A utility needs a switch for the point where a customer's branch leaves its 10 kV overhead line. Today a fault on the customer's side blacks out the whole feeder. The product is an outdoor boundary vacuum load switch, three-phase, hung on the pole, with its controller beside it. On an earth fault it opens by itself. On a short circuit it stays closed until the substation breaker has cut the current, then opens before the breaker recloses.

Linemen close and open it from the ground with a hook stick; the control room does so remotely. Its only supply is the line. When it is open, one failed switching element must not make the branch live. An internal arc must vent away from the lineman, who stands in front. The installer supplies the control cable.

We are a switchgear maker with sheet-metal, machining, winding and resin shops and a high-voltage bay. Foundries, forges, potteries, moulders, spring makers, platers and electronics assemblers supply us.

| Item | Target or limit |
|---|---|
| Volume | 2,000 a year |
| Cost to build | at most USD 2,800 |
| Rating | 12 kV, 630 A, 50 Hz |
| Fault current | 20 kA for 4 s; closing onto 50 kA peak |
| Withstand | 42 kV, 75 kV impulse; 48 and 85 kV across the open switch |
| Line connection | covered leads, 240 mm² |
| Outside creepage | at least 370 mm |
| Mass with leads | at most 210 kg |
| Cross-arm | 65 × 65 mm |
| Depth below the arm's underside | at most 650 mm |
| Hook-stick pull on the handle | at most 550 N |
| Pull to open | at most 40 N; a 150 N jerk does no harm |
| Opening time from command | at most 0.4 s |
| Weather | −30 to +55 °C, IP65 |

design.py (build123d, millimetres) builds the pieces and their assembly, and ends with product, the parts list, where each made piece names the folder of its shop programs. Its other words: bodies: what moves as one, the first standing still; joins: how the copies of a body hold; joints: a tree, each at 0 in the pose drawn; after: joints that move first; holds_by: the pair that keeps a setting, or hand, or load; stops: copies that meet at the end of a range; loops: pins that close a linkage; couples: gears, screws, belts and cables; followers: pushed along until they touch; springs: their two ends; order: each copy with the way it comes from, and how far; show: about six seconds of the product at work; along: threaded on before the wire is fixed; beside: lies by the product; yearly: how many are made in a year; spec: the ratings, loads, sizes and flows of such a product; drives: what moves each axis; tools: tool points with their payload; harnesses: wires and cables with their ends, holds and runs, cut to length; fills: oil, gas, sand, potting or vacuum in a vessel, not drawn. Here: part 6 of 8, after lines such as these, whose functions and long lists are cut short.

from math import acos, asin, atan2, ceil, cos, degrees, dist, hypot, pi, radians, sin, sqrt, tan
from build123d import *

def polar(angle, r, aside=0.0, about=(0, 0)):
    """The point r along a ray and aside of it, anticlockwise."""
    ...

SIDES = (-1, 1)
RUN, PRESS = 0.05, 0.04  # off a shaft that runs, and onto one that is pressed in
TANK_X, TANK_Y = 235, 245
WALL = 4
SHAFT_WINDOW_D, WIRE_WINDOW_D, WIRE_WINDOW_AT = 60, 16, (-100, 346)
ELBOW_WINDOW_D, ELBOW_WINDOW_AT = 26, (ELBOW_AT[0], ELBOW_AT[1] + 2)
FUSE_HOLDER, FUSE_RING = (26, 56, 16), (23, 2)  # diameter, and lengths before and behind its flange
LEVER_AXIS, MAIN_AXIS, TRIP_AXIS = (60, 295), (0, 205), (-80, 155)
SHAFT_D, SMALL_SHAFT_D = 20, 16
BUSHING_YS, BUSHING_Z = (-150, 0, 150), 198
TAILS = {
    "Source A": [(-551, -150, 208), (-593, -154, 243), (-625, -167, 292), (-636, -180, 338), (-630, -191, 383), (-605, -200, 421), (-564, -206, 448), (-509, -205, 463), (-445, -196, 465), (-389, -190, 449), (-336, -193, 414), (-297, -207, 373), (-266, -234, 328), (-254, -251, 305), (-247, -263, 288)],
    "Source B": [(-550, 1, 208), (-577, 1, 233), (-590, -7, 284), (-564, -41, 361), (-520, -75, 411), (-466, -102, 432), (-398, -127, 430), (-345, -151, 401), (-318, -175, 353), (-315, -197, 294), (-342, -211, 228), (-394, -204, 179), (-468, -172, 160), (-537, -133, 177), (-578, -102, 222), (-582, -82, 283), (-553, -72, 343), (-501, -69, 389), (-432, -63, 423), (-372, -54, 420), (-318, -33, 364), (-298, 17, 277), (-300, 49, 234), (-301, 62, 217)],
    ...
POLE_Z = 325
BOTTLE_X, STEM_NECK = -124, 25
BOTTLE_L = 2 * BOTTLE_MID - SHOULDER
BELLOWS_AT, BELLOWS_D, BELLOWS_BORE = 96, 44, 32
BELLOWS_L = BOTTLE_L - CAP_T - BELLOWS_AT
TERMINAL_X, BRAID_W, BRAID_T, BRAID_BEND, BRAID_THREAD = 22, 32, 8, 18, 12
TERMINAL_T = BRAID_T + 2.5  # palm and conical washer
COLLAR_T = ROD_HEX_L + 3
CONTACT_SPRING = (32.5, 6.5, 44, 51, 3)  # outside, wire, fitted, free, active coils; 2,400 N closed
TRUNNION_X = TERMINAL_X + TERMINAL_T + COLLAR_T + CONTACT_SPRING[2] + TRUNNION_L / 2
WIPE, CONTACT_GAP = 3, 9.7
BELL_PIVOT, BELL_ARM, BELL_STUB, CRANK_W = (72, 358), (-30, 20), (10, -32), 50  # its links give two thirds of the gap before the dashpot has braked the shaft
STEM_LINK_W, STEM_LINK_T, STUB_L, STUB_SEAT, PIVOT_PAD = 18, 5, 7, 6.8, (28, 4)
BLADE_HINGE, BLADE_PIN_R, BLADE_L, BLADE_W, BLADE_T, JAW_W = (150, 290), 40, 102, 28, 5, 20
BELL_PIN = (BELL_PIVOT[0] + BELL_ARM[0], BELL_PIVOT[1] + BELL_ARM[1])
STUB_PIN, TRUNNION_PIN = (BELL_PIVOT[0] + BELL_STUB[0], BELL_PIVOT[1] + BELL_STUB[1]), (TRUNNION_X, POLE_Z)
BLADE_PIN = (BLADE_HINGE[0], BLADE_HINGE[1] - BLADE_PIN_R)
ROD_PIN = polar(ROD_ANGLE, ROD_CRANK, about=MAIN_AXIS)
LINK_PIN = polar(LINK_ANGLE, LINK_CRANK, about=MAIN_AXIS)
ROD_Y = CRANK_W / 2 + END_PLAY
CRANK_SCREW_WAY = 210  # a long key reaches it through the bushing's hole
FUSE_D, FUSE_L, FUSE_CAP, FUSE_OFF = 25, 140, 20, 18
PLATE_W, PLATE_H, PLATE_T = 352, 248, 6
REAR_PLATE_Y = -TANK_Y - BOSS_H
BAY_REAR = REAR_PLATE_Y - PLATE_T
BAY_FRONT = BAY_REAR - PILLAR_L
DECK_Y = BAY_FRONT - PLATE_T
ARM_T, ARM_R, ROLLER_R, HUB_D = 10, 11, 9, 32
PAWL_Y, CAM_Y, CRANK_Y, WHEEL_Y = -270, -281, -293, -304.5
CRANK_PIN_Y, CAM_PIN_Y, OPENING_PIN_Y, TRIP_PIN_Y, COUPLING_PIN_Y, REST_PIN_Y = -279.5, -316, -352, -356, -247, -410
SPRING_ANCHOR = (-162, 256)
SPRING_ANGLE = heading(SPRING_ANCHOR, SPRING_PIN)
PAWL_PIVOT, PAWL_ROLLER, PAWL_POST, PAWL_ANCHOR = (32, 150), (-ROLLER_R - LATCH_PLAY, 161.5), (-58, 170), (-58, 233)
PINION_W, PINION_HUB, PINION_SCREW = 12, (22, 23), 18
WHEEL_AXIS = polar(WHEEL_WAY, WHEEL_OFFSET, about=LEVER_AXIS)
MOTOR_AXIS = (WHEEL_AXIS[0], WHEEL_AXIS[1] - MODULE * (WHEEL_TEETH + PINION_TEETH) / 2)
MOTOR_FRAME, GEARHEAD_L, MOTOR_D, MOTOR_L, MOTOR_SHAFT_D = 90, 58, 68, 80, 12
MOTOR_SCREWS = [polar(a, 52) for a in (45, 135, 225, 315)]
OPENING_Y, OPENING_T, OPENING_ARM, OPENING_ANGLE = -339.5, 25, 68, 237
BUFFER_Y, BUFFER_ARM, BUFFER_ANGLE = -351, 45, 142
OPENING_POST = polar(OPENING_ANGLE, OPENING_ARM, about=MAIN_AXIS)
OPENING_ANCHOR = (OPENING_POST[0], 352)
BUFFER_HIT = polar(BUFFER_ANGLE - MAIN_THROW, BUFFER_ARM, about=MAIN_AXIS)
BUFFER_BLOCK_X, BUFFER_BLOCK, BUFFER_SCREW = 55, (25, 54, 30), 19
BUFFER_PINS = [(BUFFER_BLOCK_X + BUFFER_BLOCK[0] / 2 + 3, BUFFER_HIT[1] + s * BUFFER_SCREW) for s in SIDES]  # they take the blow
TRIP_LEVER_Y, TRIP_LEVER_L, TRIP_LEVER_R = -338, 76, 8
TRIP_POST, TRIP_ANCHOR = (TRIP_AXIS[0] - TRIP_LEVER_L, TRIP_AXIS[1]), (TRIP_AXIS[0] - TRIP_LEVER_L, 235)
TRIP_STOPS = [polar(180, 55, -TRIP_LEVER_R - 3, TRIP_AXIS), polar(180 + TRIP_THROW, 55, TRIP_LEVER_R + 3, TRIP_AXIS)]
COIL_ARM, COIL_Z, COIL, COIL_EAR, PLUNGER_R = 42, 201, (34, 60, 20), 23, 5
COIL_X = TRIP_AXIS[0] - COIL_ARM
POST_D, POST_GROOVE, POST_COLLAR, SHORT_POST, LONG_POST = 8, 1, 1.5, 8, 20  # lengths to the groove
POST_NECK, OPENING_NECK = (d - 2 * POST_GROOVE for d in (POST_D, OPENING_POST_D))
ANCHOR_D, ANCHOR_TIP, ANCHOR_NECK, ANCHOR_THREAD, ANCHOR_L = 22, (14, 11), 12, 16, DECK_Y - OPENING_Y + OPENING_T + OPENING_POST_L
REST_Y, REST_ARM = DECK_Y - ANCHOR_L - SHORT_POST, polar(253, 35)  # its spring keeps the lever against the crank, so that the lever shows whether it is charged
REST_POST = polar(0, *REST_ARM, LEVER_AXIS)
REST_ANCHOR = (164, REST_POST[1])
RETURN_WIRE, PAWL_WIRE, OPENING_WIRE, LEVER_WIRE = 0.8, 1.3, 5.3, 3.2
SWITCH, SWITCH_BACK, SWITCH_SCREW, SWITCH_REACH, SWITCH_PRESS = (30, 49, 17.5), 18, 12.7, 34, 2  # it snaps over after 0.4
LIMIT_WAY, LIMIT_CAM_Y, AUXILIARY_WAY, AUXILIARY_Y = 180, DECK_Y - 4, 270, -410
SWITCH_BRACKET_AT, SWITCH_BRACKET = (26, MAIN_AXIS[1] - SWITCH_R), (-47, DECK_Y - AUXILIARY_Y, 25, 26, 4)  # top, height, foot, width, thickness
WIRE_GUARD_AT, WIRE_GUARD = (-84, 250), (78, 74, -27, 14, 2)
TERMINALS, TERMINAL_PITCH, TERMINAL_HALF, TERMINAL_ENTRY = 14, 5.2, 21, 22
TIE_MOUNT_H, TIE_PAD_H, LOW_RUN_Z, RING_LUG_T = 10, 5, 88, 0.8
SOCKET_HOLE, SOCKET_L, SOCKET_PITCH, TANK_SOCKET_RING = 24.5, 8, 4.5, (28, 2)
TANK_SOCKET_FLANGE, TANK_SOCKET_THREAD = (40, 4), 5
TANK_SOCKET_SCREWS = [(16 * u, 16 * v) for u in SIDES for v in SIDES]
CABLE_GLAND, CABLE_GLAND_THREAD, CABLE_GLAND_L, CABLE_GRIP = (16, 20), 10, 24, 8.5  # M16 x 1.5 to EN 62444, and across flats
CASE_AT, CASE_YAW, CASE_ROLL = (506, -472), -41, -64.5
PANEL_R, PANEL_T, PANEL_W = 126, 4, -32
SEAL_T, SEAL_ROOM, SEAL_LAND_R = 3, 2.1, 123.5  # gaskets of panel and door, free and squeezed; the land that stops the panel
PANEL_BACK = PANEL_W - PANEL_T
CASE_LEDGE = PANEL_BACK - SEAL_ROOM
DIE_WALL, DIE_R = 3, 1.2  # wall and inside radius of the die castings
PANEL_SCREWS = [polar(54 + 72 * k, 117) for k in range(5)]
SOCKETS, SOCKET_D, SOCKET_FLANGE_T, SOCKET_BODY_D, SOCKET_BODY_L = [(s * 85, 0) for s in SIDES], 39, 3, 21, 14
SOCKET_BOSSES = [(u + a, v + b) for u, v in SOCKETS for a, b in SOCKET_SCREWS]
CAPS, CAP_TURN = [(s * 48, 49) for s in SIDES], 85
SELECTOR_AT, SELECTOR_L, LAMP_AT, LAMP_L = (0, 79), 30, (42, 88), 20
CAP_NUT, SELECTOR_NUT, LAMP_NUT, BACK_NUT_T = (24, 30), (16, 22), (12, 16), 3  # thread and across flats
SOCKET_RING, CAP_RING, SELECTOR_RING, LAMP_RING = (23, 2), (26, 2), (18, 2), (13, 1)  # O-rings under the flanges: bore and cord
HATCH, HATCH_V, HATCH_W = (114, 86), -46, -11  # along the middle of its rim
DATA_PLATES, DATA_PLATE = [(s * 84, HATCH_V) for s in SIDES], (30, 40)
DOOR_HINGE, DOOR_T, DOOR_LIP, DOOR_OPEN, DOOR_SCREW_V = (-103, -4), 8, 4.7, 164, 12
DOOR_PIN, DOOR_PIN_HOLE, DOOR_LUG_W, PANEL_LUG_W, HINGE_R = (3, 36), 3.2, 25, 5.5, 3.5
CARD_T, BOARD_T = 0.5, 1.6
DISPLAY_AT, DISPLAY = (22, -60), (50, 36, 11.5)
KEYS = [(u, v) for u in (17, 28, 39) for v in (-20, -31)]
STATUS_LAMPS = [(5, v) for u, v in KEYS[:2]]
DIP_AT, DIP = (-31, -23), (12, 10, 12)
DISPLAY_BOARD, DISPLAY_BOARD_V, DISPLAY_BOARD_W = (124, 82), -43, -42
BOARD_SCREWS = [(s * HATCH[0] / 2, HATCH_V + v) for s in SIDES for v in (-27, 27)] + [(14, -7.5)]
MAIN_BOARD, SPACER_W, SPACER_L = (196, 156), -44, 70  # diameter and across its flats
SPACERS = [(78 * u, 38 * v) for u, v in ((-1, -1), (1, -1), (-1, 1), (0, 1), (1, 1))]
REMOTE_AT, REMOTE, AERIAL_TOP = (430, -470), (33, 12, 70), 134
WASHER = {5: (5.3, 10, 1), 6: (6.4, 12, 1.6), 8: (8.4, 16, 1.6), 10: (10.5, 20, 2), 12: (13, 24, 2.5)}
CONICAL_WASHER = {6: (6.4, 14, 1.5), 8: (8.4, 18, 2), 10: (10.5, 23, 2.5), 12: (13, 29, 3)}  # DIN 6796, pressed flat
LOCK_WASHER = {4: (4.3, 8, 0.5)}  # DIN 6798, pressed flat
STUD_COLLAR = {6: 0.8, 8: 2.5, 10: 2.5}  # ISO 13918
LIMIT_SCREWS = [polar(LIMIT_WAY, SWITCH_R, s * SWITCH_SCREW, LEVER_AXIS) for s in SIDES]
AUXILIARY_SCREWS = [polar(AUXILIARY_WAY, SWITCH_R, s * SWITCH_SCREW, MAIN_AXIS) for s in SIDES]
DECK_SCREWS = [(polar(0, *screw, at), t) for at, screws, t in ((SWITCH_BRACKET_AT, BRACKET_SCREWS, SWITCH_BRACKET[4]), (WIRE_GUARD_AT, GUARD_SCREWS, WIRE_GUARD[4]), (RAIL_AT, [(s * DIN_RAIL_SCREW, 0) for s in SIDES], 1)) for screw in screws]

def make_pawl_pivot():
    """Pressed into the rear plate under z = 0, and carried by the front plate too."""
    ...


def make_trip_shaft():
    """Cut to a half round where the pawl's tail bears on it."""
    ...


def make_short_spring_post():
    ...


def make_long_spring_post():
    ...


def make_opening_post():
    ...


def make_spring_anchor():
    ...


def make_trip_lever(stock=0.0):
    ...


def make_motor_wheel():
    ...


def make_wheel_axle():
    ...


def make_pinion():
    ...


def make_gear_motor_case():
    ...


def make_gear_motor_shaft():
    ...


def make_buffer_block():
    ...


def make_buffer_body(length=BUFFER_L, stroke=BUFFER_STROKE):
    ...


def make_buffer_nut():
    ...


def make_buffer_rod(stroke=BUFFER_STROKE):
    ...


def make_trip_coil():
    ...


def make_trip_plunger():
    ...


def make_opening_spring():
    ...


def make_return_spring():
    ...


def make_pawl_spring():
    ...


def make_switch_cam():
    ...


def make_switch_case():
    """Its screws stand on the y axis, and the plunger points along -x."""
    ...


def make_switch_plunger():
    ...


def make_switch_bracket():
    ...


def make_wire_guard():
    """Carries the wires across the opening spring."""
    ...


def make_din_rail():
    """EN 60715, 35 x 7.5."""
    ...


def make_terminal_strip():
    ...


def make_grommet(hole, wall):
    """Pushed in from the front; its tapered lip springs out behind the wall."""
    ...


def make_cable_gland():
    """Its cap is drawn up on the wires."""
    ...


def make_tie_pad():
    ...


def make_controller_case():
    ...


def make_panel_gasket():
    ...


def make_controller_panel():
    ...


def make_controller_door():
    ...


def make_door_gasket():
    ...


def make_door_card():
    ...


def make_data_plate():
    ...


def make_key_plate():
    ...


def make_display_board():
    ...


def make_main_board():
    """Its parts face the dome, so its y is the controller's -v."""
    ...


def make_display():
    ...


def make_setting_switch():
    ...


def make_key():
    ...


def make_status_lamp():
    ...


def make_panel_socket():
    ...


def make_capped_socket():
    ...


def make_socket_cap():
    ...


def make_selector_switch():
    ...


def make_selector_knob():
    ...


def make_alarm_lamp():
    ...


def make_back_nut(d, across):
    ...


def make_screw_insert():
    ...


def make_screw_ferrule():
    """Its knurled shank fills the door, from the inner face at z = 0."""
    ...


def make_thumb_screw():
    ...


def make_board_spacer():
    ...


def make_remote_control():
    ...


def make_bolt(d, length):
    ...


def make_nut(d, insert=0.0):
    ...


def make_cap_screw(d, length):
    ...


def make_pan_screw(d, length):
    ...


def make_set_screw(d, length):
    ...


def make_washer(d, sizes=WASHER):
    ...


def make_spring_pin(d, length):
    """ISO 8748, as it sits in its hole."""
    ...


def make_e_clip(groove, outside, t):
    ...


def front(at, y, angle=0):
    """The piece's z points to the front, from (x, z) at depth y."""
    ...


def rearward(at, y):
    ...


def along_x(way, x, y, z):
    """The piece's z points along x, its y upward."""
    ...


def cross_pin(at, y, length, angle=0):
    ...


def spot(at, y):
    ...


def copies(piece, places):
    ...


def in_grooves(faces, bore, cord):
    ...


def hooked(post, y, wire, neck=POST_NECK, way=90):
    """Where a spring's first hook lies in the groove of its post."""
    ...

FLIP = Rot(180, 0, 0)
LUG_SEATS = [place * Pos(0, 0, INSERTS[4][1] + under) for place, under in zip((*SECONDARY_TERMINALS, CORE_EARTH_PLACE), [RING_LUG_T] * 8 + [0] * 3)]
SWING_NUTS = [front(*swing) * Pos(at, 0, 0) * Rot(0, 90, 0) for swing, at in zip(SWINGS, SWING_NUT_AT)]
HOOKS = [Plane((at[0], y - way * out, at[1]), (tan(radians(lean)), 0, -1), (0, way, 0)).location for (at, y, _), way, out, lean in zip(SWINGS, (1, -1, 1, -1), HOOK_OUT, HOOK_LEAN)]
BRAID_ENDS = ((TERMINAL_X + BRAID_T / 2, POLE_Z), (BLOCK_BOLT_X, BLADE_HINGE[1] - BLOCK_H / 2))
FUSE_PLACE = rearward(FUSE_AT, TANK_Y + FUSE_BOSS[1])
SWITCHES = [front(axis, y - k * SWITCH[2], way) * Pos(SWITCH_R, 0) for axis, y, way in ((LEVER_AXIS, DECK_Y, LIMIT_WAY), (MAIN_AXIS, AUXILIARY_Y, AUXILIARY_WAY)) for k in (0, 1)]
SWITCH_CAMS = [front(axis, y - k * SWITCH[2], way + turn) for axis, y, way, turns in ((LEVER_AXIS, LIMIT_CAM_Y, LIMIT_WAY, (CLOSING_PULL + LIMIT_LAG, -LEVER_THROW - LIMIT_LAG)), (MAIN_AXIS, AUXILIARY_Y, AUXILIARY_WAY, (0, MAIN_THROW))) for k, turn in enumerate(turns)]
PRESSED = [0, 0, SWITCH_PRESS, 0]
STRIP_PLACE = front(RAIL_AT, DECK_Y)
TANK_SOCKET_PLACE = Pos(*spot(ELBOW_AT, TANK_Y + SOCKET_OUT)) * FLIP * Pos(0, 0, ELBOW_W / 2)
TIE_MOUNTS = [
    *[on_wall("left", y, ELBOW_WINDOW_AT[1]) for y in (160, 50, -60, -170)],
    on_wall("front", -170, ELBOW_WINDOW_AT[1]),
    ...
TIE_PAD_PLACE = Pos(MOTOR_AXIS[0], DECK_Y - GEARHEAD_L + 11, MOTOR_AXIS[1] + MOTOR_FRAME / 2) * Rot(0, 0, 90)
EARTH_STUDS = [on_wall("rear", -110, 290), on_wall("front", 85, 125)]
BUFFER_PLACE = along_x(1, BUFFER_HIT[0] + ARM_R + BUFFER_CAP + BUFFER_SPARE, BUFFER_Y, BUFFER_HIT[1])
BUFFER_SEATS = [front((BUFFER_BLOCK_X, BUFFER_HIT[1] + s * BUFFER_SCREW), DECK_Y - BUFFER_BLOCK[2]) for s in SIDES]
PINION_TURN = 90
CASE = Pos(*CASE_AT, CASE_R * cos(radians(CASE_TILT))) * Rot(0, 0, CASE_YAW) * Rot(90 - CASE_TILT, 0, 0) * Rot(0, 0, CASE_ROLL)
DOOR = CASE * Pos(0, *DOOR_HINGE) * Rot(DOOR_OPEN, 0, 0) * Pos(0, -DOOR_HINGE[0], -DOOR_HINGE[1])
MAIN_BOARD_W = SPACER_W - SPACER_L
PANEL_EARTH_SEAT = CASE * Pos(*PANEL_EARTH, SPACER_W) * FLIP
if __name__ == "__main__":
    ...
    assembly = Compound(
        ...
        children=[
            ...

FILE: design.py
            front(PAWL_PIVOT, BAY_REAR) * make_pawl_pivot(),  # Pawl pivot-1
            front(TRIP_AXIS, REAR_PLATE_Y) * make_trip_shaft(),  # Trip shaft-1
            rearward(TRIP_AXIS, REAR_PLATE_Y + 0.15) * make_e_clip(9, 18.5, 1.1),  # Trip shaft clip-1
            front(TRIP_AXIS, TRIP_LEVER_Y) * make_trip_lever(),  # Trip lever-1
            cross_pin(TRIP_AXIS, TRIP_PIN_Y, 24) * make_spring_pin(4, 24),  # Trip lever pin-1
            *copies(make_spring_pin(6, 18), [front(at, BAY_FRONT) for at in TRIP_STOPS]),  # Trip stop pin
            *copies(make_short_spring_post(), [front(PAWL_POST, PAWL_Y - ARM_T), front(TRIP_POST, TRIP_LEVER_Y - ARM_T), rearward(REST_POST, REST_Y)]),  # Short spring post
            *copies(make_long_spring_post(), [front(PAWL_ANCHOR, BAY_REAR), front(TRIP_ANCHOR, DECK_Y)]),  # Long spring post
            front(OPENING_POST, OPENING_Y - OPENING_T) * make_opening_post(),  # Opening post-1
            hooked(PAWL_POST, PAWL_Y - ARM_T - SHORT_POST, PAWL_WIRE) * make_pawl_spring(),  # Pawl spring-1
            hooked(TRIP_POST, TRIP_LEVER_Y - ARM_T - SHORT_POST, RETURN_WIRE) * make_return_spring(),  # Return spring-1
            *copies(make_spring_anchor(), [front(at, DECK_Y) for at in (OPENING_ANCHOR, REST_ANCHOR)]),  # Spring anchor
            *copies(make_bolt(10, 20), [rearward(at, BAY_FRONT) for at in (OPENING_ANCHOR, REST_ANCHOR)]),  # Anchor bolt
            hooked(OPENING_POST, DECK_Y - ANCHOR_L, OPENING_WIRE, OPENING_NECK) * make_opening_spring(),  # Opening spring-1
            front((BUFFER_BLOCK_X, BUFFER_HIT[1]), DECK_Y) * make_buffer_block(),  # Buffer block-1
            *copies(make_spring_pin(6, 18), [front(at, BAY_FRONT) for at in BUFFER_PINS]),  # Buffer pin
            *copies(make_washer(6, CONICAL_WASHER), BUFFER_SEATS),  # Buffer washer
            *copies(make_cap_screw(6, 40), [seat * Pos(0, 0, CONICAL_WASHER[6][2]) for seat in BUFFER_SEATS]),  # Buffer screw
            BUFFER_PLACE * make_buffer_body(),  # Buffer body-1
            BUFFER_PLACE * make_buffer_rod(),  # Buffer rod-1
            along_x(-1, BUFFER_BLOCK_X - BUFFER_BLOCK[0] / 2, BUFFER_Y, BUFFER_HIT[1]) * Rot(0, 0, 90) * make_buffer_nut(),  # Buffer nut-1
            front((COIL_X, COIL_Z), DECK_Y) * make_trip_coil(),  # Trip coil-1
            Pos(COIL_X, DECK_Y - COIL[2] / 2, TRIP_AXIS[1] + TRIP_LEVER_R) * make_trip_plunger(),  # Trip plunger-1
            *copies(make_cap_screw(4, 8), [front((COIL_X + s * COIL_EAR, COIL_Z), DECK_Y - 2) for s in SIDES]),  # Coil screw
            front(WHEEL_AXIS, WHEEL_Y) * make_motor_wheel(),  # Motor wheel-1
            front(WHEEL_AXIS, WHEEL_Y) * make_wheel_axle(),  # Wheel axle-1
            front(WHEEL_AXIS, DECK_Y) * make_washer(10),  # Axle washer-1
            front(WHEEL_AXIS, DECK_Y - WASHER[10][2]) * make_nut(10, 3),  # Axle nut-1
            front(MOTOR_AXIS, WHEEL_Y, PINION_TURN) * make_pinion(),  # Pinion-1
            front(MOTOR_AXIS, WHEEL_Y - PINION_SCREW, PINION_TURN) * Rot(0, 90, 0) * Pos(0, 0, MOTOR_SHAFT_D / 2 + 5) * make_set_screw(6, 6),  # Pinion set screw-1
            front(MOTOR_AXIS, DECK_Y) * make_gear_motor_case(),  # Gear motor case-1
            TIE_PAD_PLACE * make_tie_pad(),  # Tie pad-1
            front(MOTOR_AXIS, DECK_Y, PINION_TURN) * make_gear_motor_shaft(),  # Gear motor shaft-1
            *copies(make_cap_screw(6, 65), [front(MOTOR_AXIS, DECK_Y - GEARHEAD_L) * Pos(*at) for at in MOTOR_SCREWS]),  # Motor screw
            *copies(make_switch_cam(), SWITCH_CAMS),  # Switch cam
            *copies(make_set_screw(5, 6), [cam * Pos(-(SHAFT_D - RUN) / 2 - 6, 0, SWITCH[2] / 2) * Rot(0, -90, 0) for cam in SWITCH_CAMS]),  # Cam set screw
            *copies(make_switch_case(), SWITCHES),  # Position switch
            *copies(make_switch_plunger(), [place * Pos(press, 0) for place, press in zip(SWITCHES, PRESSED)]),  # Switch plunger
            *copies(make_cap_screw(4, 40), [front(at, y - 2 * SWITCH[2]) for screws, y in ((LIMIT_SCREWS, DECK_Y), (AUXILIARY_SCREWS, AUXILIARY_Y)) for at in screws]),  # Switch screw
            front(SWITCH_BRACKET_AT, DECK_Y) * make_switch_bracket(),  # Switch bracket-1
            front(WIRE_GUARD_AT, DECK_Y) * make_wire_guard(),  # Wire guard-1
            STRIP_PLACE * make_din_rail(),  # DIN rail-1
            STRIP_PLACE * make_terminal_strip(),  # Terminal strip-1
            *copies(make_pan_screw(4, 8), [front(at, DECK_Y - t) for at, t in DECK_SCREWS]),  # Deck screw
            front(WIRE_WINDOW_AT, BAY_REAR) * make_cable_gland(),  # Cable gland-1
            front(WIRE_WINDOW_AT, REAR_PLATE_Y) * make_back_nut(*CABLE_GLAND),  # Cable gland nut-1
            front(WIRE_WINDOW_AT, BAY_FRONT) * make_grommet(WIRE_WINDOW_D, PLATE_T),  # Plate grommet-1
            CASE * make_controller_case(),  # Controller case-1
            *copies(make_screw_insert(), [CASE * Pos(*at, CASE_LEDGE) for at in PANEL_SCREWS] + [CASE * Pos(0, DOOR_SCREW_V, HATCH_W)]),  # Screw insert
            CASE * Pos(0, 0, CASE_LEDGE) * make_panel_gasket(),  # Panel gasket-1
            CASE * make_controller_panel(),  # Controller panel-1
            *copies(make_pan_screw(5, 16), [CASE * Pos(*at, PANEL_W) for at in PANEL_SCREWS]),  # Panel screw
            CASE * Pos(*SOCKETS[0], PANEL_W) * make_panel_socket(),  # Panel socket-1
            CASE * Pos(*SOCKETS[1], PANEL_W) * make_panel_socket(),  # Supply socket-1
            *in_grooves([CASE * Pos(*at, PANEL_W) for at in SOCKETS], *SOCKET_RING),  # Panel socket O-ring
            *copies(make_pan_screw(3, 8), [CASE * Pos(*at, PANEL_W + SOCKET_FLANGE_T) for at in SOCKET_BOSSES] + [TANK_SOCKET_PLACE * Pos(*at, TANK_SOCKET_FLANGE[1]) for at in TANK_SOCKET_SCREWS]),  # Socket screw
            *copies(make_capped_socket(), [CASE * Pos(*at, PANEL_W) for at in CAPS]),  # Capped socket
            *in_grooves([CASE * Pos(*at, PANEL_W) for at in CAPS], *CAP_RING),  # Capped socket O-ring
            *copies(make_socket_cap(), [CASE * Pos(*at, PANEL_W + SOCKET_FLANGE_T) * Rot(0, 0, CAP_TURN) for at in CAPS]),  # Socket cap
            *copies(make_back_nut(*CAP_NUT), [CASE * Pos(*at, PANEL_BACK) for at in CAPS]),  # Socket nut
            CASE * Pos(*SELECTOR_AT, PANEL_W) * make_selector_switch(),  # Selector switch-1
            *in_grooves([CASE * Pos(*SELECTOR_AT, PANEL_W)], *SELECTOR_RING),  # Selector O-ring
            CASE * Pos(*SELECTOR_AT, PANEL_W) * make_selector_knob(),  # Selector knob-1
            CASE * Pos(*SELECTOR_AT, PANEL_BACK) * make_back_nut(*SELECTOR_NUT),  # Selector nut-1
            CASE * Pos(*LAMP_AT, PANEL_W) * make_alarm_lamp(),  # Alarm lamp-1
            *in_grooves([CASE * Pos(*LAMP_AT, PANEL_W)], *LAMP_RING),  # Lamp O-ring
            CASE * Pos(*LAMP_AT, PANEL_BACK) * make_back_nut(*LAMP_NUT),  # Lamp nut-1
            PANEL_EARTH_SEAT * Pos(0, 0, RING_LUG_T) * make_washer(4, LOCK_WASHER),  # Earth lock washer-1
            PANEL_EARTH_SEAT * Pos(0, 0, RING_LUG_T + LOCK_WASHER[4][2]) * make_pan_screw(4, 8),  # Panel earth screw-1
            *copies(make_data_plate(), [CASE * Pos(*at, PANEL_W) for at in DATA_PLATES]),  # Data plate
            CASE * Pos(0, 0, PANEL_W) * make_key_plate(),  # Key plate-1
            CASE * Pos(0, 0, DISPLAY_BOARD_W - BOARD_T) * make_display_board(),  # Display board-1
            CASE * Pos(*DISPLAY_AT, DISPLAY_BOARD_W) * make_display(),  # Display-1
            CASE * Pos(*DIP_AT, DISPLAY_BOARD_W) * make_setting_switch(),  # Setting switch-1
            *copies(make_key(), [CASE * Pos(*at, DISPLAY_BOARD_W) for at in KEYS]),  # Key
            CASE * Pos(*STATUS_LAMPS[0], DISPLAY_BOARD_W) * make_status_lamp(),  # Run lamp-1
            CASE * Pos(*STATUS_LAMPS[1], DISPLAY_BOARD_W) * make_status_lamp(),  # Lockout lamp-1
            *copies(make_pan_screw(3, 6), [CASE * Pos(*at, DISPLAY_BOARD_W - BOARD_T) * FLIP for at in BOARD_SCREWS]),  # Board screw
            *copies(make_board_spacer(), [CASE * Pos(*at, SPACER_W) for at in SPACERS]),  # Board spacer
            CASE * Pos(0, 0, MAIN_BOARD_W) * FLIP * make_main_board(),  # Main board-1
            *copies(make_pan_screw(4, 8), [CASE * Pos(*at, MAIN_BOARD_W - BOARD_T) * FLIP for at in SPACERS]),  # Spacer screw
            DOOR * make_controller_door(),  # Controller door-1
            DOOR * Pos(0, 0, HATCH_W + SEAL_ROOM - SEAL_T) * make_door_gasket(),  # Door gasket-1
            DOOR * Pos(0, HATCH_V, HATCH_W + DOOR_T - DIE_WALL - CARD_T) * make_door_card(),  # Door card-1
            DOOR * Pos(0, DOOR_SCREW_V, HATCH_W) * make_screw_ferrule(),  # Screw ferrule-1
            DOOR * Pos(0, DOOR_SCREW_V, HATCH_W) * make_thumb_screw(),  # Thumb screw-1
            CASE * Pos(-DOOR_PIN[1] / 2, *DOOR_HINGE) * Rot(0, 90, 0) * make_spring_pin(*DOOR_PIN),  # Door pin-1
            Pos(*REMOTE_AT) * Rot(0, 0, CASE_YAW) * make_remote_control(),  # Remote control-1
        ]
    )

# The product

RIGHT, LEFT, BACK, FORE, ABOVE, BELOW = [1, 0, 0], [-1, 0, 0], [0, 1, 0], [0, -1, 0], [0, 0, 1], [0, 0, -1]
BLUE, GREY, ZINC = "#22a7e0 paint", "#6b7880 paint", "zinc steel"
STEEL, STRONG, STAINLESS, TOUGH, SPRING = "mild steel S235", "structural steel S355", "stainless steel 304", "alloy steel 42CrMo4", "spring steel"
PHASES = list(zip((1, 2, 3), "ABC", BUSHING_YS))
TAIL_NAMES = [name.replace(" ", " tail ") for name in TAILS]


def made(material, finish, *names, **more):
    return {name: {"folder": name.lower().replace(" ", "_"), "material": material, "finish": finish, **more} for name in names}


def bought(what, *names, **more):
    return {name: {"bought": what, **more} for name in names}


def thread(male, d, pitch, start, end):
    """A thread along the piece's z."""
    return {"male": male, "d": d, "pitch": pitch, "from": [0, 0, start], "to": [0, 0, end]}


def some(name, first, last=None):
    return [f"{name}-{k}" for k in range(first, (last or first) + 1)]


def nth(k, *names):
    return [f"{name}-{k}" for name in names]


def share(name, k, each):
    """The copies that belong to the k-th of several like units."""
    return some(name, each * (k - 1) + 1, each * k)


def joined(how, host, guests):
    return [[guest, host, how] for guest in guests]


def put(what, way=None, travel=40):
    step = {"put": [what] if isinstance(what, str) else what}
    return {**step, "from": list(way), "travel": travel} if way else step


def each(what, way, travel=40):
    return [put(one, way, travel) for one in what]


def in_place(what, how):
    return {"put": [what], "in_place": how}


def group(name, *steps):
    return {"group": name, "steps": list(steps)}


def way_of(place, *local):
    return list((place * Pos(*local)).position - place.position)


def point_of(place, *local):
    return list((place * Pos(*local)).position)


def hinge(name, on, at, y, **more):
    return {"name": name, "type": "hinge", "on": on, "moves": name, "at": spot(at, y), "axis": FORE, **more}


def slide(name, on, at, axis, **more):
    return {"name": name, "type": "slide", "on": on, "moves": name, "at": at, "axis": axis, **more}


def pull_spring(copy, body, post, y, outside, wire, length, *_, **more):
    hook = hooked(post, y, wire, **more)
    return {"copy": copy, "from": [body, point_of(hook, 0, 0, 0)], "to": ["frame", point_of(hook, 0, 0, length)]}


def pole_bodies(k, p):
    return {
        f"contact {p}": [f"Contact-{2 * k}", *nth(k, "Moving stem", "Bellows shield", "Palm washer", "Push rod", "Spring seat washer", "Wipe nut", "Wipe lock nut")],
        f"trunnion {p}": [f"Trunnion-{k}", *share("Guide roller", k, 2)],  # the rollers turn on its pins
        f"bell crank {p}": [f"Bell crank-{k}", *share("Link stub", k, 2)],
        **{f"stem link {p}{n}": [link] for n, link in enumerate(share("Stem link", k, 2), 1)},
        f"rods {p}": [*share("Insulating rod", k, 2), *share("Rod pin", k, 2), *some("Pin clip", 8 + 2 * k, 9 + 2 * k)],
        f"link {p}": nth(k, "Isolator link"),
        f"blades {p}": [*share("Isolator blade", k, 2), *share("Magnetic lock plate", k, 2), *nth(k, "Blade bolt", "Blade spacer", "Blade washer", "Blade spring", "Blade nut")],
    }


def pole_joints(p, y):
    return [
        hinge(f"bell crank {p}", "frame", BELL_PIVOT, y),
        *[hinge(f"stem link {p}{n}", f"bell crank {p}", STUB_PIN, y + s * (ROD_Y + STEM_LINK_T / 2)) for n, s in enumerate(SIDES, 1)],
        hinge(f"rods {p}", "main shaft", ROD_PIN, y),
        slide(f"trunnion {p}", "frame", [TRUNNION_X, y, POLE_Z], RIGHT),  # its rollers run in the cheeks, and it carries the push rod
        slide(f"contact {p}", "frame", [BOTTLE_X + BOTTLE_L, y, POLE_Z], RIGHT, range=[0, CONTACT_GAP]),
        hinge(f"blades {p}", "frame", BLADE_HINGE, y),
        hinge(f"link {p}", "main shaft", LINK_PIN, y),
    ]


def pole_loops(p, y):
    return [
        {"between": [f"rods {p}", f"bell crank {p}"], "at": spot(BELL_PIN, y), "axis": FORE},
        *[{"between": [f"stem link {p}{n}", f"trunnion {p}"], "at": spot(TRUNNION_PIN, y + s * (ROD_Y + STEM_LINK_T / 2)), "axis": FORE} for n, s in enumerate(SIDES, 1)],
        {"between": [f"link {p}", f"blades {p}"], "at": spot(BLADE_PIN, y), "axis": FORE},
    ]


def pole_springs(k, p, y):
    seat = TERMINAL_X + TERMINAL_T + COLLAR_T
    return [
        {"copy": f"Contact spring-{k}", "from": [f"contact {p}", [seat, y, POLE_Z]], "to": [f"trunnion {p}", [seat + CONTACT_SPRING[2], y, POLE_Z]]},
        {"copy": f"Bellows-{k}", "from": [f"contact {p}", [BOTTLE_X + BELLOWS_AT, y, POLE_Z]], "to": ["frame", [BOTTLE_X + BELLOWS_AT + BELLOWS_L, y, POLE_Z]]},
        {"copy": f"Braid-{k}", "from": [f"contact {p}", spot(BRAID_ENDS[0], y)], "to": ["frame", spot(BRAID_ENDS[1], y)]},
    ]


def bottle_joins(k):
    a, b = 2 * k - 1, 2 * k
    chain = [f"Contact-{a}", f"Fixed stem-{k}", *nth(a, "Seal cup", "Ceramic envelope", "Vapour shield"), *nth(b, "Vapour shield", "Ceramic envelope", "Seal cup"), f"Bellows-{k}"]
    return [[u, v, "braze"] for u, v in zip(chain, chain[1:])] + joined("braze", f"Moving stem-{k}", [f"Contact-{b}", f"Bellows shield-{k}"]) + [[f"Stem guide-{k}", f"Seal cup-{b}", "glue"]]


def ring_joins(core, winding, casting, terminals):
    return [[winding, core, "glue"], *joined("solder", winding, terminals), *[[casting, insert, "overmould"] for insert in (core, winding, *terminals)]]  # wound on the coated core, then impregnated and cast in resin


def ring_steps(core, winding, casting, terminals):
    return [put(core), in_place(winding, "wound"), put(terminals, BELOW), in_place(casting, "poured")]


def fuse_steps(n, outward, inward):
    return [
        *each([nth(n, "VT strap", "Riser strap"), share("Fuse clip", n, 2), share("Clip screw", n, 2)], outward, 70),
        *each([share("Clip washer", n, 2), share("Clip nut", n, 2)], inward, 14),
        *each(nth(n, "Strap washer", "Strap bolt"), LEFT),
        put(f"VT fuse-{n}", ABOVE, FUSE_L + 20),
    ]


def bearing_steps(n, outward):
    return each([nth(n, "Bearing outer ring", "Bearing inner ring"), f"Journal sleeve-{n}"], outward)


def pole_steps(k, p):
    a, b = 2 * k - 1, 2 * k
    stack = [*nth(a, "Seal cup", "Contact", "Ceramic envelope", "Vapour shield"), f"Contact-{b}", *nth(k, "Moving stem", "Bellows shield", "Bellows"), *nth(b, "Vapour shield", "Ceramic envelope", "Seal cup")]
    return [
        group(f"interrupter {p}", put(f"Fixed stem-{k}"), *each(stack, RIGHT, 120)),
        group(f"hinge {p}", put(f"Hinge block-{k}"), *each(nth(k, "Braid", "Braid washer", "Braid bolt"), BELOW)),
        group(f"toggle {p}", put(nth(k, "Bell crank", "Trunnion")), *each(nth(a, "Link stub", "Stem link"), FORE), *each(nth(b, "Link stub", "Stem link"), BACK)),
        group(
            f"isolator {p}",
            put(f"Blade bolt-{k}"),
            *each([f"Blade spring-{k}", *nth(b, "Magnetic lock plate", "Isolator blade"), *nth(k, "Blade spacer", "Isolator link"), *nth(a, "Isolator blade", "Magnetic lock plate"), *nth(k, "Blade washer", "Blade nut")], FORE, 70),
            put(f"Shaft crank-{k}", LEFT),
            put(f"Crank set screw-{k}", spot(polar(CRANK_SCREW_WAY, 1), 0)),  # started here, and drawn up once the main shaft is in
            put(f"Link pin-{k}", BACK, 70),
            put(f"Pin clip-{15 + k}", ABOVE, 20),
            put(f"Insulating rod-{a}", FORE),
            put(f"Insulating rod-{b}", BACK),
            put(f"Rod pin-{b}", BACK, 80),
            put(f"Pin clip-{9 + b}", ABOVE, 20),
        ),
        group(
            f"stem drive {p}",
            put(f"@interrupter {p}"),
            *each([f"Stem guide-{k}", f"@hinge {p}", *nth(k, "Palm washer", "Push rod", "Spring seat washer", "Contact spring"), f"@toggle {p}", *nth(k, "Wipe nut", "Wipe lock nut")], RIGHT, 100),
            put(f"@isolator {p}", BELOW, 160),
            put(f"Rod pin-{a}", BACK, 80),
            put(f"Pin clip-{9 + a}", ABOVE, 20),
        ),
        group(
            f"pole {p}",
            put(f"Pole frame-{k}"),
            {"put": [f"@stem drive {p}"], "path": [[STEM_NECK + 2, 0, 0], [0, 0, 220]]},
            *each(nth(k, "Wall disc spring", "Riser", "Riser washer", "Riser bolt"), LEFT, 60),
            put(share("Spacer sleeve", k, 2), BELOW, 60),
            put(share("Frame pin", k, 3), BACK, 120),
            put(share("Pin clip", k, 3), ABOVE, 20),
            *[step for n, way in ((a, FORE), (b, BACK)) for step in each([*nth(n, "Guide roller", "Phase barrier"), share("Barrier screw", n, 2)], way)],
            *{"A": fuse_steps(1, BACK, FORE), "B": bearing_steps(1, FORE) + bearing_steps(2, BACK), "C": fuse_steps(2, FORE, BACK)}[p],
        ),
    ]


def pole_fitting(k, p):
    washers = share("Pole washer", k, 4)
    return [*pole_steps(k, p), put(f"@pole {p}", ABOVE, 400), {"put": washers[:2], "path": [[-3, 0, 10], [0, 0, 410]]}, *each([washers[2:], share("Pole bolt", k, 4)], ABOVE, 420)]


def bushing_steps(k, side):
    out, stem = [side, 0, 0], f"Source stem-{k}" if side < 0 else f"Load stem-{k - 3}"
    return [
        group(f"bushing {k}", put(f"Bushing-{k}"), *each([f"Stem O-ring-{k}", stem], [-side, 0, 0], 280), in_place(f"Bushing resin-{k}", "poured")),
        put(f"Bushing gasket-{k}", out),
        put(f"@bushing {k}", out, 140),
        put(f"Bushing clamp-{k}", out, 220),
        put(share("Bushing bolt", k, 4), out),
    ]


def swing_steps(k):
    along = way_of(SWING_NUTS[k - 1], 0, 0, 1)
    hook = way_of(HOOKS[k - 1], 0, 0, 1)
    return [
        put(f"Swing bolt-{k}", ABOVE),
        put(f"Hooked pin-{k}", hook, 90),
        *each([f"Hook nut-{k}", f"Hook nut-{k + 4}"], [-v for v in hook]),
        *each([*nth(k, "Clamp strap")[: k < 3], *nth(k, "Swing washer", "Swing nut")], along, 130 if k < 3 else 40),
    ]


def ring_lug(copy, d, seat, out):
    return {"on": copy, "by": f"ring M{d}", "at": point_of(seat, 0, 0, 0), "out": out, "row": way_of(seat, 0, 0, 1)}


def terminal_lug(k, out, on=None):
    return ring_lug(on or f"Secondary terminal-{k}", 4, LUG_SEATS[k - 1], out)


def earth_lug(k, out):
    return ring_lug(f"Earth stud-{k}", 6, EARTH_STUDS[k - 1] * Pos(0, 0, STUD_COLLAR[6]), out)


def strip_end(side, ways):
    """Ferrules in the terminal strip; side 1 is its upper row."""
    pins = {str(k): point_of(STRIP_PLACE, (k - (TERMINALS + 1) / 2) * TERMINAL_PITCH, side * TERMINAL_HALF, TERMINAL_ENTRY) for k in ways}
    return {"on": "Terminal strip-1", "by": "ferrule", "at": [sum(v) / len(pins) for v in zip(*pins.values())], "out": [0, 0, side], "row": RIGHT, "pins": pins}


def leads(copy, at, out, row):
    return {"on": copy, "by": "lead", "at": at, "out": out, "row": row, "pitch": 3}


def behind(copy, at, length, pins, by="solder"):
    """The contacts on the back of a part in the controller's panel."""
    back = CASE * Pos(*at, PANEL_W - length)
    return {"on": copy, "by": by, "at": point_of(back, 0, 0, 0), "out": IN, "row": way_of(CASE, 1, 0, 0), "pins": {str(k): point_of(back, *pin, 0) for k, pin in enumerate(pins, 1)}}


def to_main_board(name, source, plugs, *wires, cover=None, **ends):
    """A harness from one source; plugs: {connector or end: its free length and the (u, v, w) points on the way}."""
    sockets = {ref: {"board": "Main board-1", "ref": ref, "after": "Spacer screw-1"} for ref in plugs if ref not in ends}
    runs = [["source", length, *[point_of(CASE, *at) for at in via], ref] for ref, (length, *via) in plugs.items()]
    return {"name": name, "after": "Board spacer-1", "ends": {"source": source, **sockets, **ends}, "runs": [{"via": run, "cover": cover} if cover else run for run in runs], "wires": [[net, f"source.{pin}", *rest] for net, pin, *rest in wires]}


def mount_tie(k, bundle):
    return {"tie": f"Tie mount-{k}", "at": point_of(TIE_MOUNTS[k - 1], 0, 0, TIE_MOUNT_H + bundle / 2), "along": way_of(TIE_MOUNTS[k - 1], 1, 0, 0)}


def bundled(*via):
    return {"via": list(via), "cover": "ties"}


OUT, IN, DOOR_OUT, DOOR_IN = [way_of(place, 0, 0, w) for place in (CASE, DOOR) for w in (1, -1)]
ON_DISPLAY_BOARD = [*nth(1, "Display", "Setting switch", "Run lamp", "Lockout lamp"), *some("Key", 1, len(KEYS))]
RINGS = [(*nth(k, f"{kind} core", f"{kind} winding", f"{kind} casting"), share("Secondary terminal", n, 2)) for n, (kind, k) in enumerate((("CT", 1), ("CT", 2), ("CT", 3), ("Zero sequence", 1)), 1)]
VT_TERMINALS = [*some("Secondary terminal", 9, 10), *some("Primary terminal", 1, 2), "Core earth terminal-1"]
ASIDE = [*polar(CASE_YAW, 1), 0]
SPRING_WAY = way_of(front(SPRING_ANCHOR, 0, SPRING_ANGLE), 1, 0, 0)
SWITCH_NAMES = ("close limit", "charge limit", "closed signal", "open signal")

SOCKET_PINS = [polar(60 * k, 2 * SOCKET_PITCH) for k in range(6)] + [polar(30 + 60 * k, sqrt(3) * SOCKET_PITCH) for k in range(6)] + [polar(60 * k, SOCKET_PITCH) for k in range(6)] + [(0, 0)]
TANK_HARNESS = {
    "name": "Tank",
    "after": "CT bolt-1",
    "ends": {
        "socket": {"on": "Tank socket-1", "by": "lead", "at": point_of(TANK_SOCKET_PLACE, 0, 0, -SOCKET_L), "out": ABOVE, "row": RIGHT, "pins": {str(k): point_of(TANK_SOCKET_PLACE, *at, -SOCKET_L) for k, at in enumerate(SOCKET_PINS, 1)}},
        "strip": {**strip_end(1, (1, 4, 5, 6, 7, 8, 9, 11)), "after": "@mechanism"},
        **{f"ct {p} {end}": terminal_lug(2 * k - 2 + n, LEFT) for k, p, y in PHASES for n, end in enumerate(("S1", "S2"), 1)},
        **{f"zero {end}": terminal_lug(k, RIGHT) for k, end in ((7, "S1"), (8, "S2"))},
        "vt l": terminal_lug(9, RIGHT),
        "fuse": {"on": "Secondary fuse-1", "by": "solder", "at": point_of(FUSE_PLACE, 0, 0, -FUSE_HOLDER[2]), "out": FORE, "row": RIGHT, "pitch": 9},
        "vt n": terminal_lug(10, BELOW),
        "core": terminal_lug(11, BELOW, "Core earth terminal-1"),
        "rear earth": earth_lug(1, LEFT),
        "front earth": earth_lug(2, BELOW),
    },
    "holds": {
        **{f"t{k}": mount_tie(k, bundle) for k, bundle in enumerate((8, 8, 8, 8, 8, 12, 12, 10, 10, 10, 10, 9, 9, 8, 8, 6, 6, 5), 1)},
        "gland": {"by": "Cable gland-1", "at": spot(WIRE_WINDOW_AT, BAY_REAR - CABLE_GLAND_L + 5), "along": FORE, "after": "@mechanism"},
        "window": {"at": spot(ELBOW_WINDOW_AT, 226), "along": FORE},
        "zero": {"at": [-168, 222, 132], "along": BELOW},
        **{f"ct {p}": {"at": [199, y - 72, 112], "along": LEFT} for k, p, y in PHASES},
        "vt": {"at": [0, -165, 88], "along": BACK},
    },
    "runs": [
        bundled("socket", 101, spot(ELBOW_WINDOW_AT, 275), spot(ELBOW_WINDOW_AT, TANK_Y), "window", 75, "t1", 111, "t2", 111, "t3", 111, "t4", 96, [-208, -217, ELBOW_WINDOW_AT[1]], "t5"),
        {"via": ["t5", 135, [-125, -218, 344], *[spot(WIRE_WINDOW_AT, y) for y in (WALL - TANK_Y, REAR_PLATE_Y)], "gland", 100, spot(WIRE_WINDOW_AT, DECK_Y), "strip"], "cover": "braid"},
        bundled("window", 90, [-185, 215, 312], "t6", 111, "t7", 135, [-150, 225, 100], "t8", 131, "t9", 131, "t10", 96, [207, 217, LOW_RUN_Z], "t11"),
        bundled("t11", 50.5, "t12", 101, "t13", 50.5, "t14", 101, "t15", 50.5, "t16", 101, [209, -219, LOW_RUN_Z], "t17", 125, "t18", 70, "vt"),
        ["window", 115, [-170, 212, 305], "rear earth"],
        ["t17", 95, "front earth"],
        ["t7", 32, "zero"],
        *[["zero", 43, f"zero {end}"] for end in ("S1", "S2")],
        *[[f"t{17 - 2 * k}", 104, f"ct {p}"] for k, p, y in PHASES],
        *[[f"ct {p}", 55, f"ct {p} {end}"] for k, p, y in PHASES for end in ("S1", "S2")],
        *[["vt", length, end] for length, end in ((80, "vt n"), (47, "core"))],
        ["vt", 95, [8, -142, 122], "vt l"],
        ["t8", 85, [-66, 222, 100], "fuse"],
    ],
    "wires": [
        *[[f"I{p}", f"socket.{k}", f"ct {p} S1.1", f"2.5 mm2 {colour}", 5] for (k, p, y), colour in zip(PHASES, ("brown", "black", "grey"))],
        *[["PE", start, f"{end}.1", "2.5 mm2 blue"] for start, end in (("socket.4", "ct C S2"), ("ct C S2.1", "ct B S2"), ("ct B S2.1", "ct A S2"))],  # the star point
        ["PE", "ct A S2.1", "front earth.1", "2.5 mm2 green-yellow"],
        ["PE", "core.1", "front earth.1", "1.5 mm2 green-yellow"],
        ["PE", "socket.19", "rear earth.1", "2.5 mm2 green-yellow"],
        ["I0", "socket.5", "zero S1.1", "1 mm2 violet", 1],
        ["PE", "socket.6", "zero S2.1", "1 mm2 white", 1],  # the earthed end of the zero-sequence winding
        ["PE", "zero S2.1", "rear earth.1", "1.5 mm2 green-yellow"],
        ["VT", "vt l.1", "fuse.1", "1 mm2 brown", 1.4],
        ["L", "fuse.2", "socket.7", "1 mm2 brown", 1.4],
        ["PE", "socket.8", "vt n.1", "1 mm2 blue", 1.4],  # the earthed end of the supply
        ["PE", "vt n.1", "core.1", "1.5 mm2 green-yellow"],
        *[[net, f"socket.{pin}", f"strip.{way}", f"0.75 mm2 {colour}", amps] for net, pin, way, colour, amps in (("TRIP", 9, 4, "red", 0.1), ("TRIP-", 10, 1, "black", 0.1), ("CLOSE", 11, 5, "orange", 3), ("CHARGE", 12, 6, "violet", 3), ("MOTOR RETURN", 13, 11, "blue", 3), ("SIGNAL", 14, 9, "white", 0.02), ("CLOSED", 15, 7, "brown", 0.02), ("OPEN", 16, 8, "grey", 0.02))],  # the trip wires carry 3 A for 75 ms, and nothing between
    ],
}
COIL_LEADS = {
    "name": "Trip coil leads",
    "after": "Terminal strip-1",
    "ends": {"strip": strip_end(-1, (1, 2)), "coil": leads("Trip coil-1", [COIL_X - 13, DECK_Y - 16, COIL_Z + COIL[1] / 2], ABOVE, RIGHT)},
    "runs": [["strip", 42, "coil"]],
    "wires": [["TRIP-", "strip.1", "coil.1", "0.75 mm2 black", 0.1], ["TRIP+", "strip.2", "coil.2", "0.75 mm2 red", 0.1]],  # 3 A for 75 ms
}
# Each direction of the motor is fed through the break contact of the limit switch at its end.
# The trip coil is fed through the charge limit's make contact, so it can't drop the cam on a crank that is still in its way.
MECHANISM_HARNESS = {
    "name": "Mechanism",
    "after": "Switch screw-1",
    "ends": {
        "strip": strip_end(-1, range(3, TERMINALS + 1)),
        "motor": leads("Gear motor case-1", [MOTOR_AXIS[0], DECK_Y - GEARHEAD_L - MOTOR_L / 2, MOTOR_AXIS[1] + MOTOR_D / 2], ABOVE, FORE),
        **{name: leads(f"Position switch-{k}", point_of(place, 8, -SWITCH[1] / 2, SWITCH[2] / 2), way_of(place, 0, -1, 0), FORE) for k, (name, place) in enumerate(zip(SWITCH_NAMES, SWITCHES), 1)},
    },
    "holds": {
        **{name: {"tie": "Wire guard-1", "at": spot(polar(0, along, about=WIRE_GUARD_AT), DECK_Y - WIRE_GUARD[1] - bundle / 2), "along": RIGHT} for name, along, bundle in (("g1", 12, 14), ("g2", 72, 11))},
        "pad": {"tie": "Tie pad-1", "at": point_of(TIE_PAD_PLACE, 0, 0, TIE_PAD_H + 2.5), "along": FORE},
        "limits": {"at": [0, -388, 328], "along": ABOVE},
        "signals": {"at": [-50, -436, 178], "along": BELOW},
    },
    "runs": [
        {"via": ["strip", 117, [-118, -388, 238], [-99, -417, 247], "g1", 61, "g2"], "cover": "spiral"},
        ["g2", 149, [42, -400, 232], [MOTOR_AXIS[0] - 8, -362, 218], "pad", 60, "motor"],
        ["g2", 98, [9, -406, 270], "limits"],
        ["g1", 95, [-48, -428, 228], "signals"],
        *[[*fork, name] for fork, name in zip((("limits", 62), ("limits", 42), ("signals", 53), ("signals", 43)), SWITCH_NAMES)],
    ],
    "wires": [
        [net, f"strip.{way}", end, f"0.75 mm2 {colour}", amps]
        for net, way, end, colour, amps in (
            ("CLOSE", 5, "close limit.1", "red", 3),
            ("MOTOR", 12, "close limit.2", "black", 3),
            ("CHARGE", 6, "charge limit.1", "red", 3),
            ("MOTOR", 13, "charge limit.2", "black", 3),
            ("TRIP", 4, "charge limit.3", "white", 0.1),
            ("TRIP+", 3, "charge limit.4", "grey", 0.1),
            ("MOTOR", 14, "motor.1", "red", 3),
            ("MOTOR RETURN", 11, "motor.2", "black", 3),
            ("CLOSED", 7, "closed signal.1", "white", 0.02),
            ("SIGNAL", 9, "closed signal.2", "black", 0.02),
            ("OPEN", 8, "open signal.1", "white", 0.02),
            ("SIGNAL", 10, "open signal.2", "black", 0.02),
        )
    ],
}
# The tank's socket is split between the two panel sockets: currents and position on the left, supply and drives on the right; neither takes the other's plug.
EIGHT_PINS = [polar(360 * (k + 0.5) / 7, 7.5) for k in range(7)] + [(0, 0)]
TEN_PINS, FOUR_PINS = [polar(45 * k, 7.5) for k in range(8)] + [(0, s * 2.5) for s in SIDES], [polar(90 * k, 3) for k in range(4)]
CONTROLLER_HARNESSES = [
    to_main_board(
        "Measuring socket",
        {**behind("Panel socket-1", SOCKETS[0], SOCKET_BODY_L, TEN_PINS), "keyed": "10 pins, keyway N"},
        {"J3": (55, (-76, -8, -68)), "J4": (75, (-72, 14, -78))},
        *[(net, pin, f"J3.{k}", f"1.5 mm2 {colour}", 5) for k, (net, pin, colour) in enumerate((("IA", 7, "brown"), ("IB", 6, "black"), ("IC", 8, "grey"), ("STAR", 9, "blue")), 1)],
        ("I0", 5, "J3.5", "1 mm2 violet", 1),
        ("I0_RETURN", 1, "J3.6", "1 mm2 white", 1),
        *[(net, pin, f"J4.{k}", f"AWG22 {colour}", 0.02) for net, pin, k, colour in (("SIGNAL", 2, 1, "white"), ("CLOSED", 4, 3, "brown"), ("OPEN", 3, 4, "grey"))],
    ),
    to_main_board(
        "Control socket",
        {**behind("Supply socket-1", SOCKETS[1], SOCKET_BODY_L, EIGHT_PINS), "keyed": "8 pins, keyway W"},
        {"J1": (52, (94, 12, -70)), "J2": (68, (72, -12, -75)), "earth": (54, (76, 10, -62))},
        ("L", 2, "J1.1", "1 mm2 brown", 1.4),
        ("N", 1, "J1.3", "1 mm2 blue", 1.4),
        ("PE", 3, "earth.1", "1.5 mm2 green-yellow"),
        *[(net, pin, f"J2.{k}", f"0.75 mm2 {colour}", amps) for k, (net, pin, colour, amps) in enumerate((("CLOSE", 4, "orange", 3), ("RETURN", 8, "grey", 3), ("CHARGE", 5, "violet", 3), ("TRIP", 7, "red", 0.1), ("GND", 6, "black", 0.1)), 1)],  # the last two carry 3 A for 75 ms
        earth=ring_lug("Controller panel-1", 4, PANEL_EARTH_SEAT, way_of(CASE, 1, 0, 0)),
    ),
    to_main_board("Alarm lamp", behind("Alarm lamp-1", LAMP_AT, LAMP_L, FOUR_PINS[::2], "lead"), {"J5": (80, (34, 74, -80))}, ("+24V", 2, "J5.1", "AWG24 red", 0.02), ("LAMP", 1, "J5.2", "AWG24 black", 0.02)),
    to_main_board("Selector", behind("Selector switch-1", SELECTOR_AT, SELECTOR_L, FOUR_PINS[2::-1]), {"J6": (60, (0, 78, -88))}, *[(net, k, f"J6.{k}", f"AWG24 {colour}", 0.02) for k, (net, colour) in enumerate((("SIGNAL", "white"), ("HAND_OPEN", "green"), ("HAND_CLOSE", "red")), 1)]),
    to_main_board("Service port", behind("Capped socket-1", CAPS[0], SOCKET_BODY_L, FOUR_PINS), {"J7": (80, (-56, 64, -78))}, *[(net, k, f"J7.{k}", f"AWG26 {colour}", 0.02) for k, (net, colour) in enumerate((("TXD", "orange"), ("RXD", "yellow"), ("GND", "black")), 1)]),
    to_main_board("Telemetry port", behind("Capped socket-2", CAPS[1], SOCKET_BODY_L, FOUR_PINS), {"J8": (80, (28, 44, -76))}, *[(net, k, f"J8.{k}", f"AWG26 {colour}", 0.05) for k, (net, colour) in enumerate((("RS485_A", "white"), ("RS485_B", "violet"), ("GND", "black")), 1)], cover="twisted"),
    to_main_board("Display", {"board": "Display board-1", "ref": "J1"}, {"J9": (75, (-42, -52, -80))}, *[(net, k, f"J9.{k}", f"AWG24 {colour}", 0.05) for k, (net, colour) in enumerate((("+3V3", "red"), ("SDA", "white"), ("GND", "black"), ("SCL", "yellow"), ("KEY_CALL", "grey")), 1)]),
]

product = {
    "name": "Outdoor 12 kV boundary vacuum load switch",
    "yearly": 2000,
    "pieces": {
        **made(STAINLESS, BLUE, "Tank shell", "Rear wall", "Tank floor", "Rim end", "Rim side", "Foot", "Weld boss", "Front hanger boss", "Rear hanger boss", "Earth boss", "Rail lug", "Strut lug", "Socket elbow", "Relief seat", "Relief ring", "Relief guard", "Fuse boss", "Shaft gland"),
        **made(STAINLESS, "stainless steel", "Floor bar", "Bearing flange", "Lid stop", "Cover stop"),
        **made(STAINLESS, "#ecebe0 paint", "Pointer"),
        **made(STEEL, BLUE, "Lid", "Lid rib", "Cover rib", "Lid bar", "Lid pad", "Lid bracket", "Lid boss", "Lever boss", "Valve boss", "Gland seat"),
        **made(STRONG, BLUE, "Carrying rail", "Rail strut", "Trip arm"),
        **made(STRONG, BLUE, "Trip ring", set=True),  # hooked in open, bent shut, and its two ends butt-welded
        **made(STRONG, "#5bbbe6 paint", "Operating lever", "Lever hub"),
        **made("steel DC01", BLUE, "Mechanism cover"),
        **made(STEEL, ZINC, "Hanger angle", "Front hanger leg", "Rear hanger leg", "Hanger tie", "Clamp bracket", "Hooked pin", "Switch bracket", "Wire guard", "Magnetic lock plate"),
        **made(STRONG, ZINC, "Clamp strap", "Rear plate", "Front plate"),
        **made("rubber EPDM", "black rubber", "Lid gasket", "Cover gasket", "Bushing gasket", "Relief gasket", "Boot"),
        **made("foam", "black rubber", "Panel gasket", "Door gasket"),  # closed-cell EPDM
        **made("porcelain", "#e9e7e6 plastic", "Bushing"),
        **made("aluminium A356", BLUE, "Bushing clamp"),
        **made("copper ETP", "silver", "Source stem", "Load stem", "Riser", "Isolator blade", "Hinge block"),
        **made("copper ETP", "tin", "VT strap", "Riser strap"),
        **made("copper OFHC", "silver", "Fixed stem", "Moving stem"),
        **made("copper OFHC", "copper", "Vapour shield"),  # soft from the furnace, it yields as the ceramic cools
        **made("copper-chromium contact", "copper", "Contact"),
        **made("ceramic Al2O3", "white plastic", "Ceramic envelope"),
        **made(STAINLESS, "stainless steel", "Seal cup", "Bellows shield", "Desiccant basket"),
        **made("stainless steel 316L", "stainless steel", "Bellows"),
        **made("PA6", "black plastic", "Stem guide"),
        **made("acetal (POM)", "white plastic", "Guide roller"),
        **made("cast epoxy", "#8a3b24 plastic", "Pole frame", "CT casting", "Zero sequence casting", "VT casting", "Bushing resin"),
        **made("G10 laminate", "#b9c27a plastic", "Insulating rod", "Isolator link", "Spacer sleeve"),
        **made("GPO-3 laminate", "#b0352b plastic", "Phase barrier"),
        **made("bolt steel 23MnB4", ZINC, "Frame pin", "Rod pin", "Link pin"),
        **made("steel C45", ZINC, "Push rod", "Main shaft", "Coupling", "Journal sleeve", "Shaft spacer", "Short spring post", "Long spring post", "Spring anchor", "Wheel axle"),
        **made("case-hardening steel 16MnCr5", "blackened steel", "Roller", "Roller pin", "Link stub", "Clevis pin"),
        **made(TOUGH, "blackened steel", "Trunnion", "Bell crank", "Stem link", "Operating crank", "Drive arm", "Rest arm", "Damper pillar", "Spring guide", "Spring clevis", "Latch cam", "Opening lever", "Trip lever", "Pawl", "Pawl pivot", "Cam stop pin", "Pillar", "Opening post", "Motor wheel", "Pinion"),
        **made("phosphor bronze", "bronze", "Roller bush", "Blade spacer"),
        **made("stainless steel 17-4PH", "stainless steel", "Lever shaft", "Output shaft", "Trip shaft"),
        **made("aluminium 6061-T6", "aluminium", "Shaft crank", "Buffer block", "Switch cam"),
        **made(SPRING, "blackened steel", "Closing spring", "Opening spring", "Return spring", "Lever spring", "Pawl spring", "Contact spring", "Blade spring"),
        **made("grain-oriented electrical steel", "steel", "CT core", "VT core"),
        **made("nickel-iron strip", "steel", "Zero sequence core"),
        **made("copper winding", "copper", "CT winding", "Zero sequence winding", "VT secondary winding", "VT primary winding"),
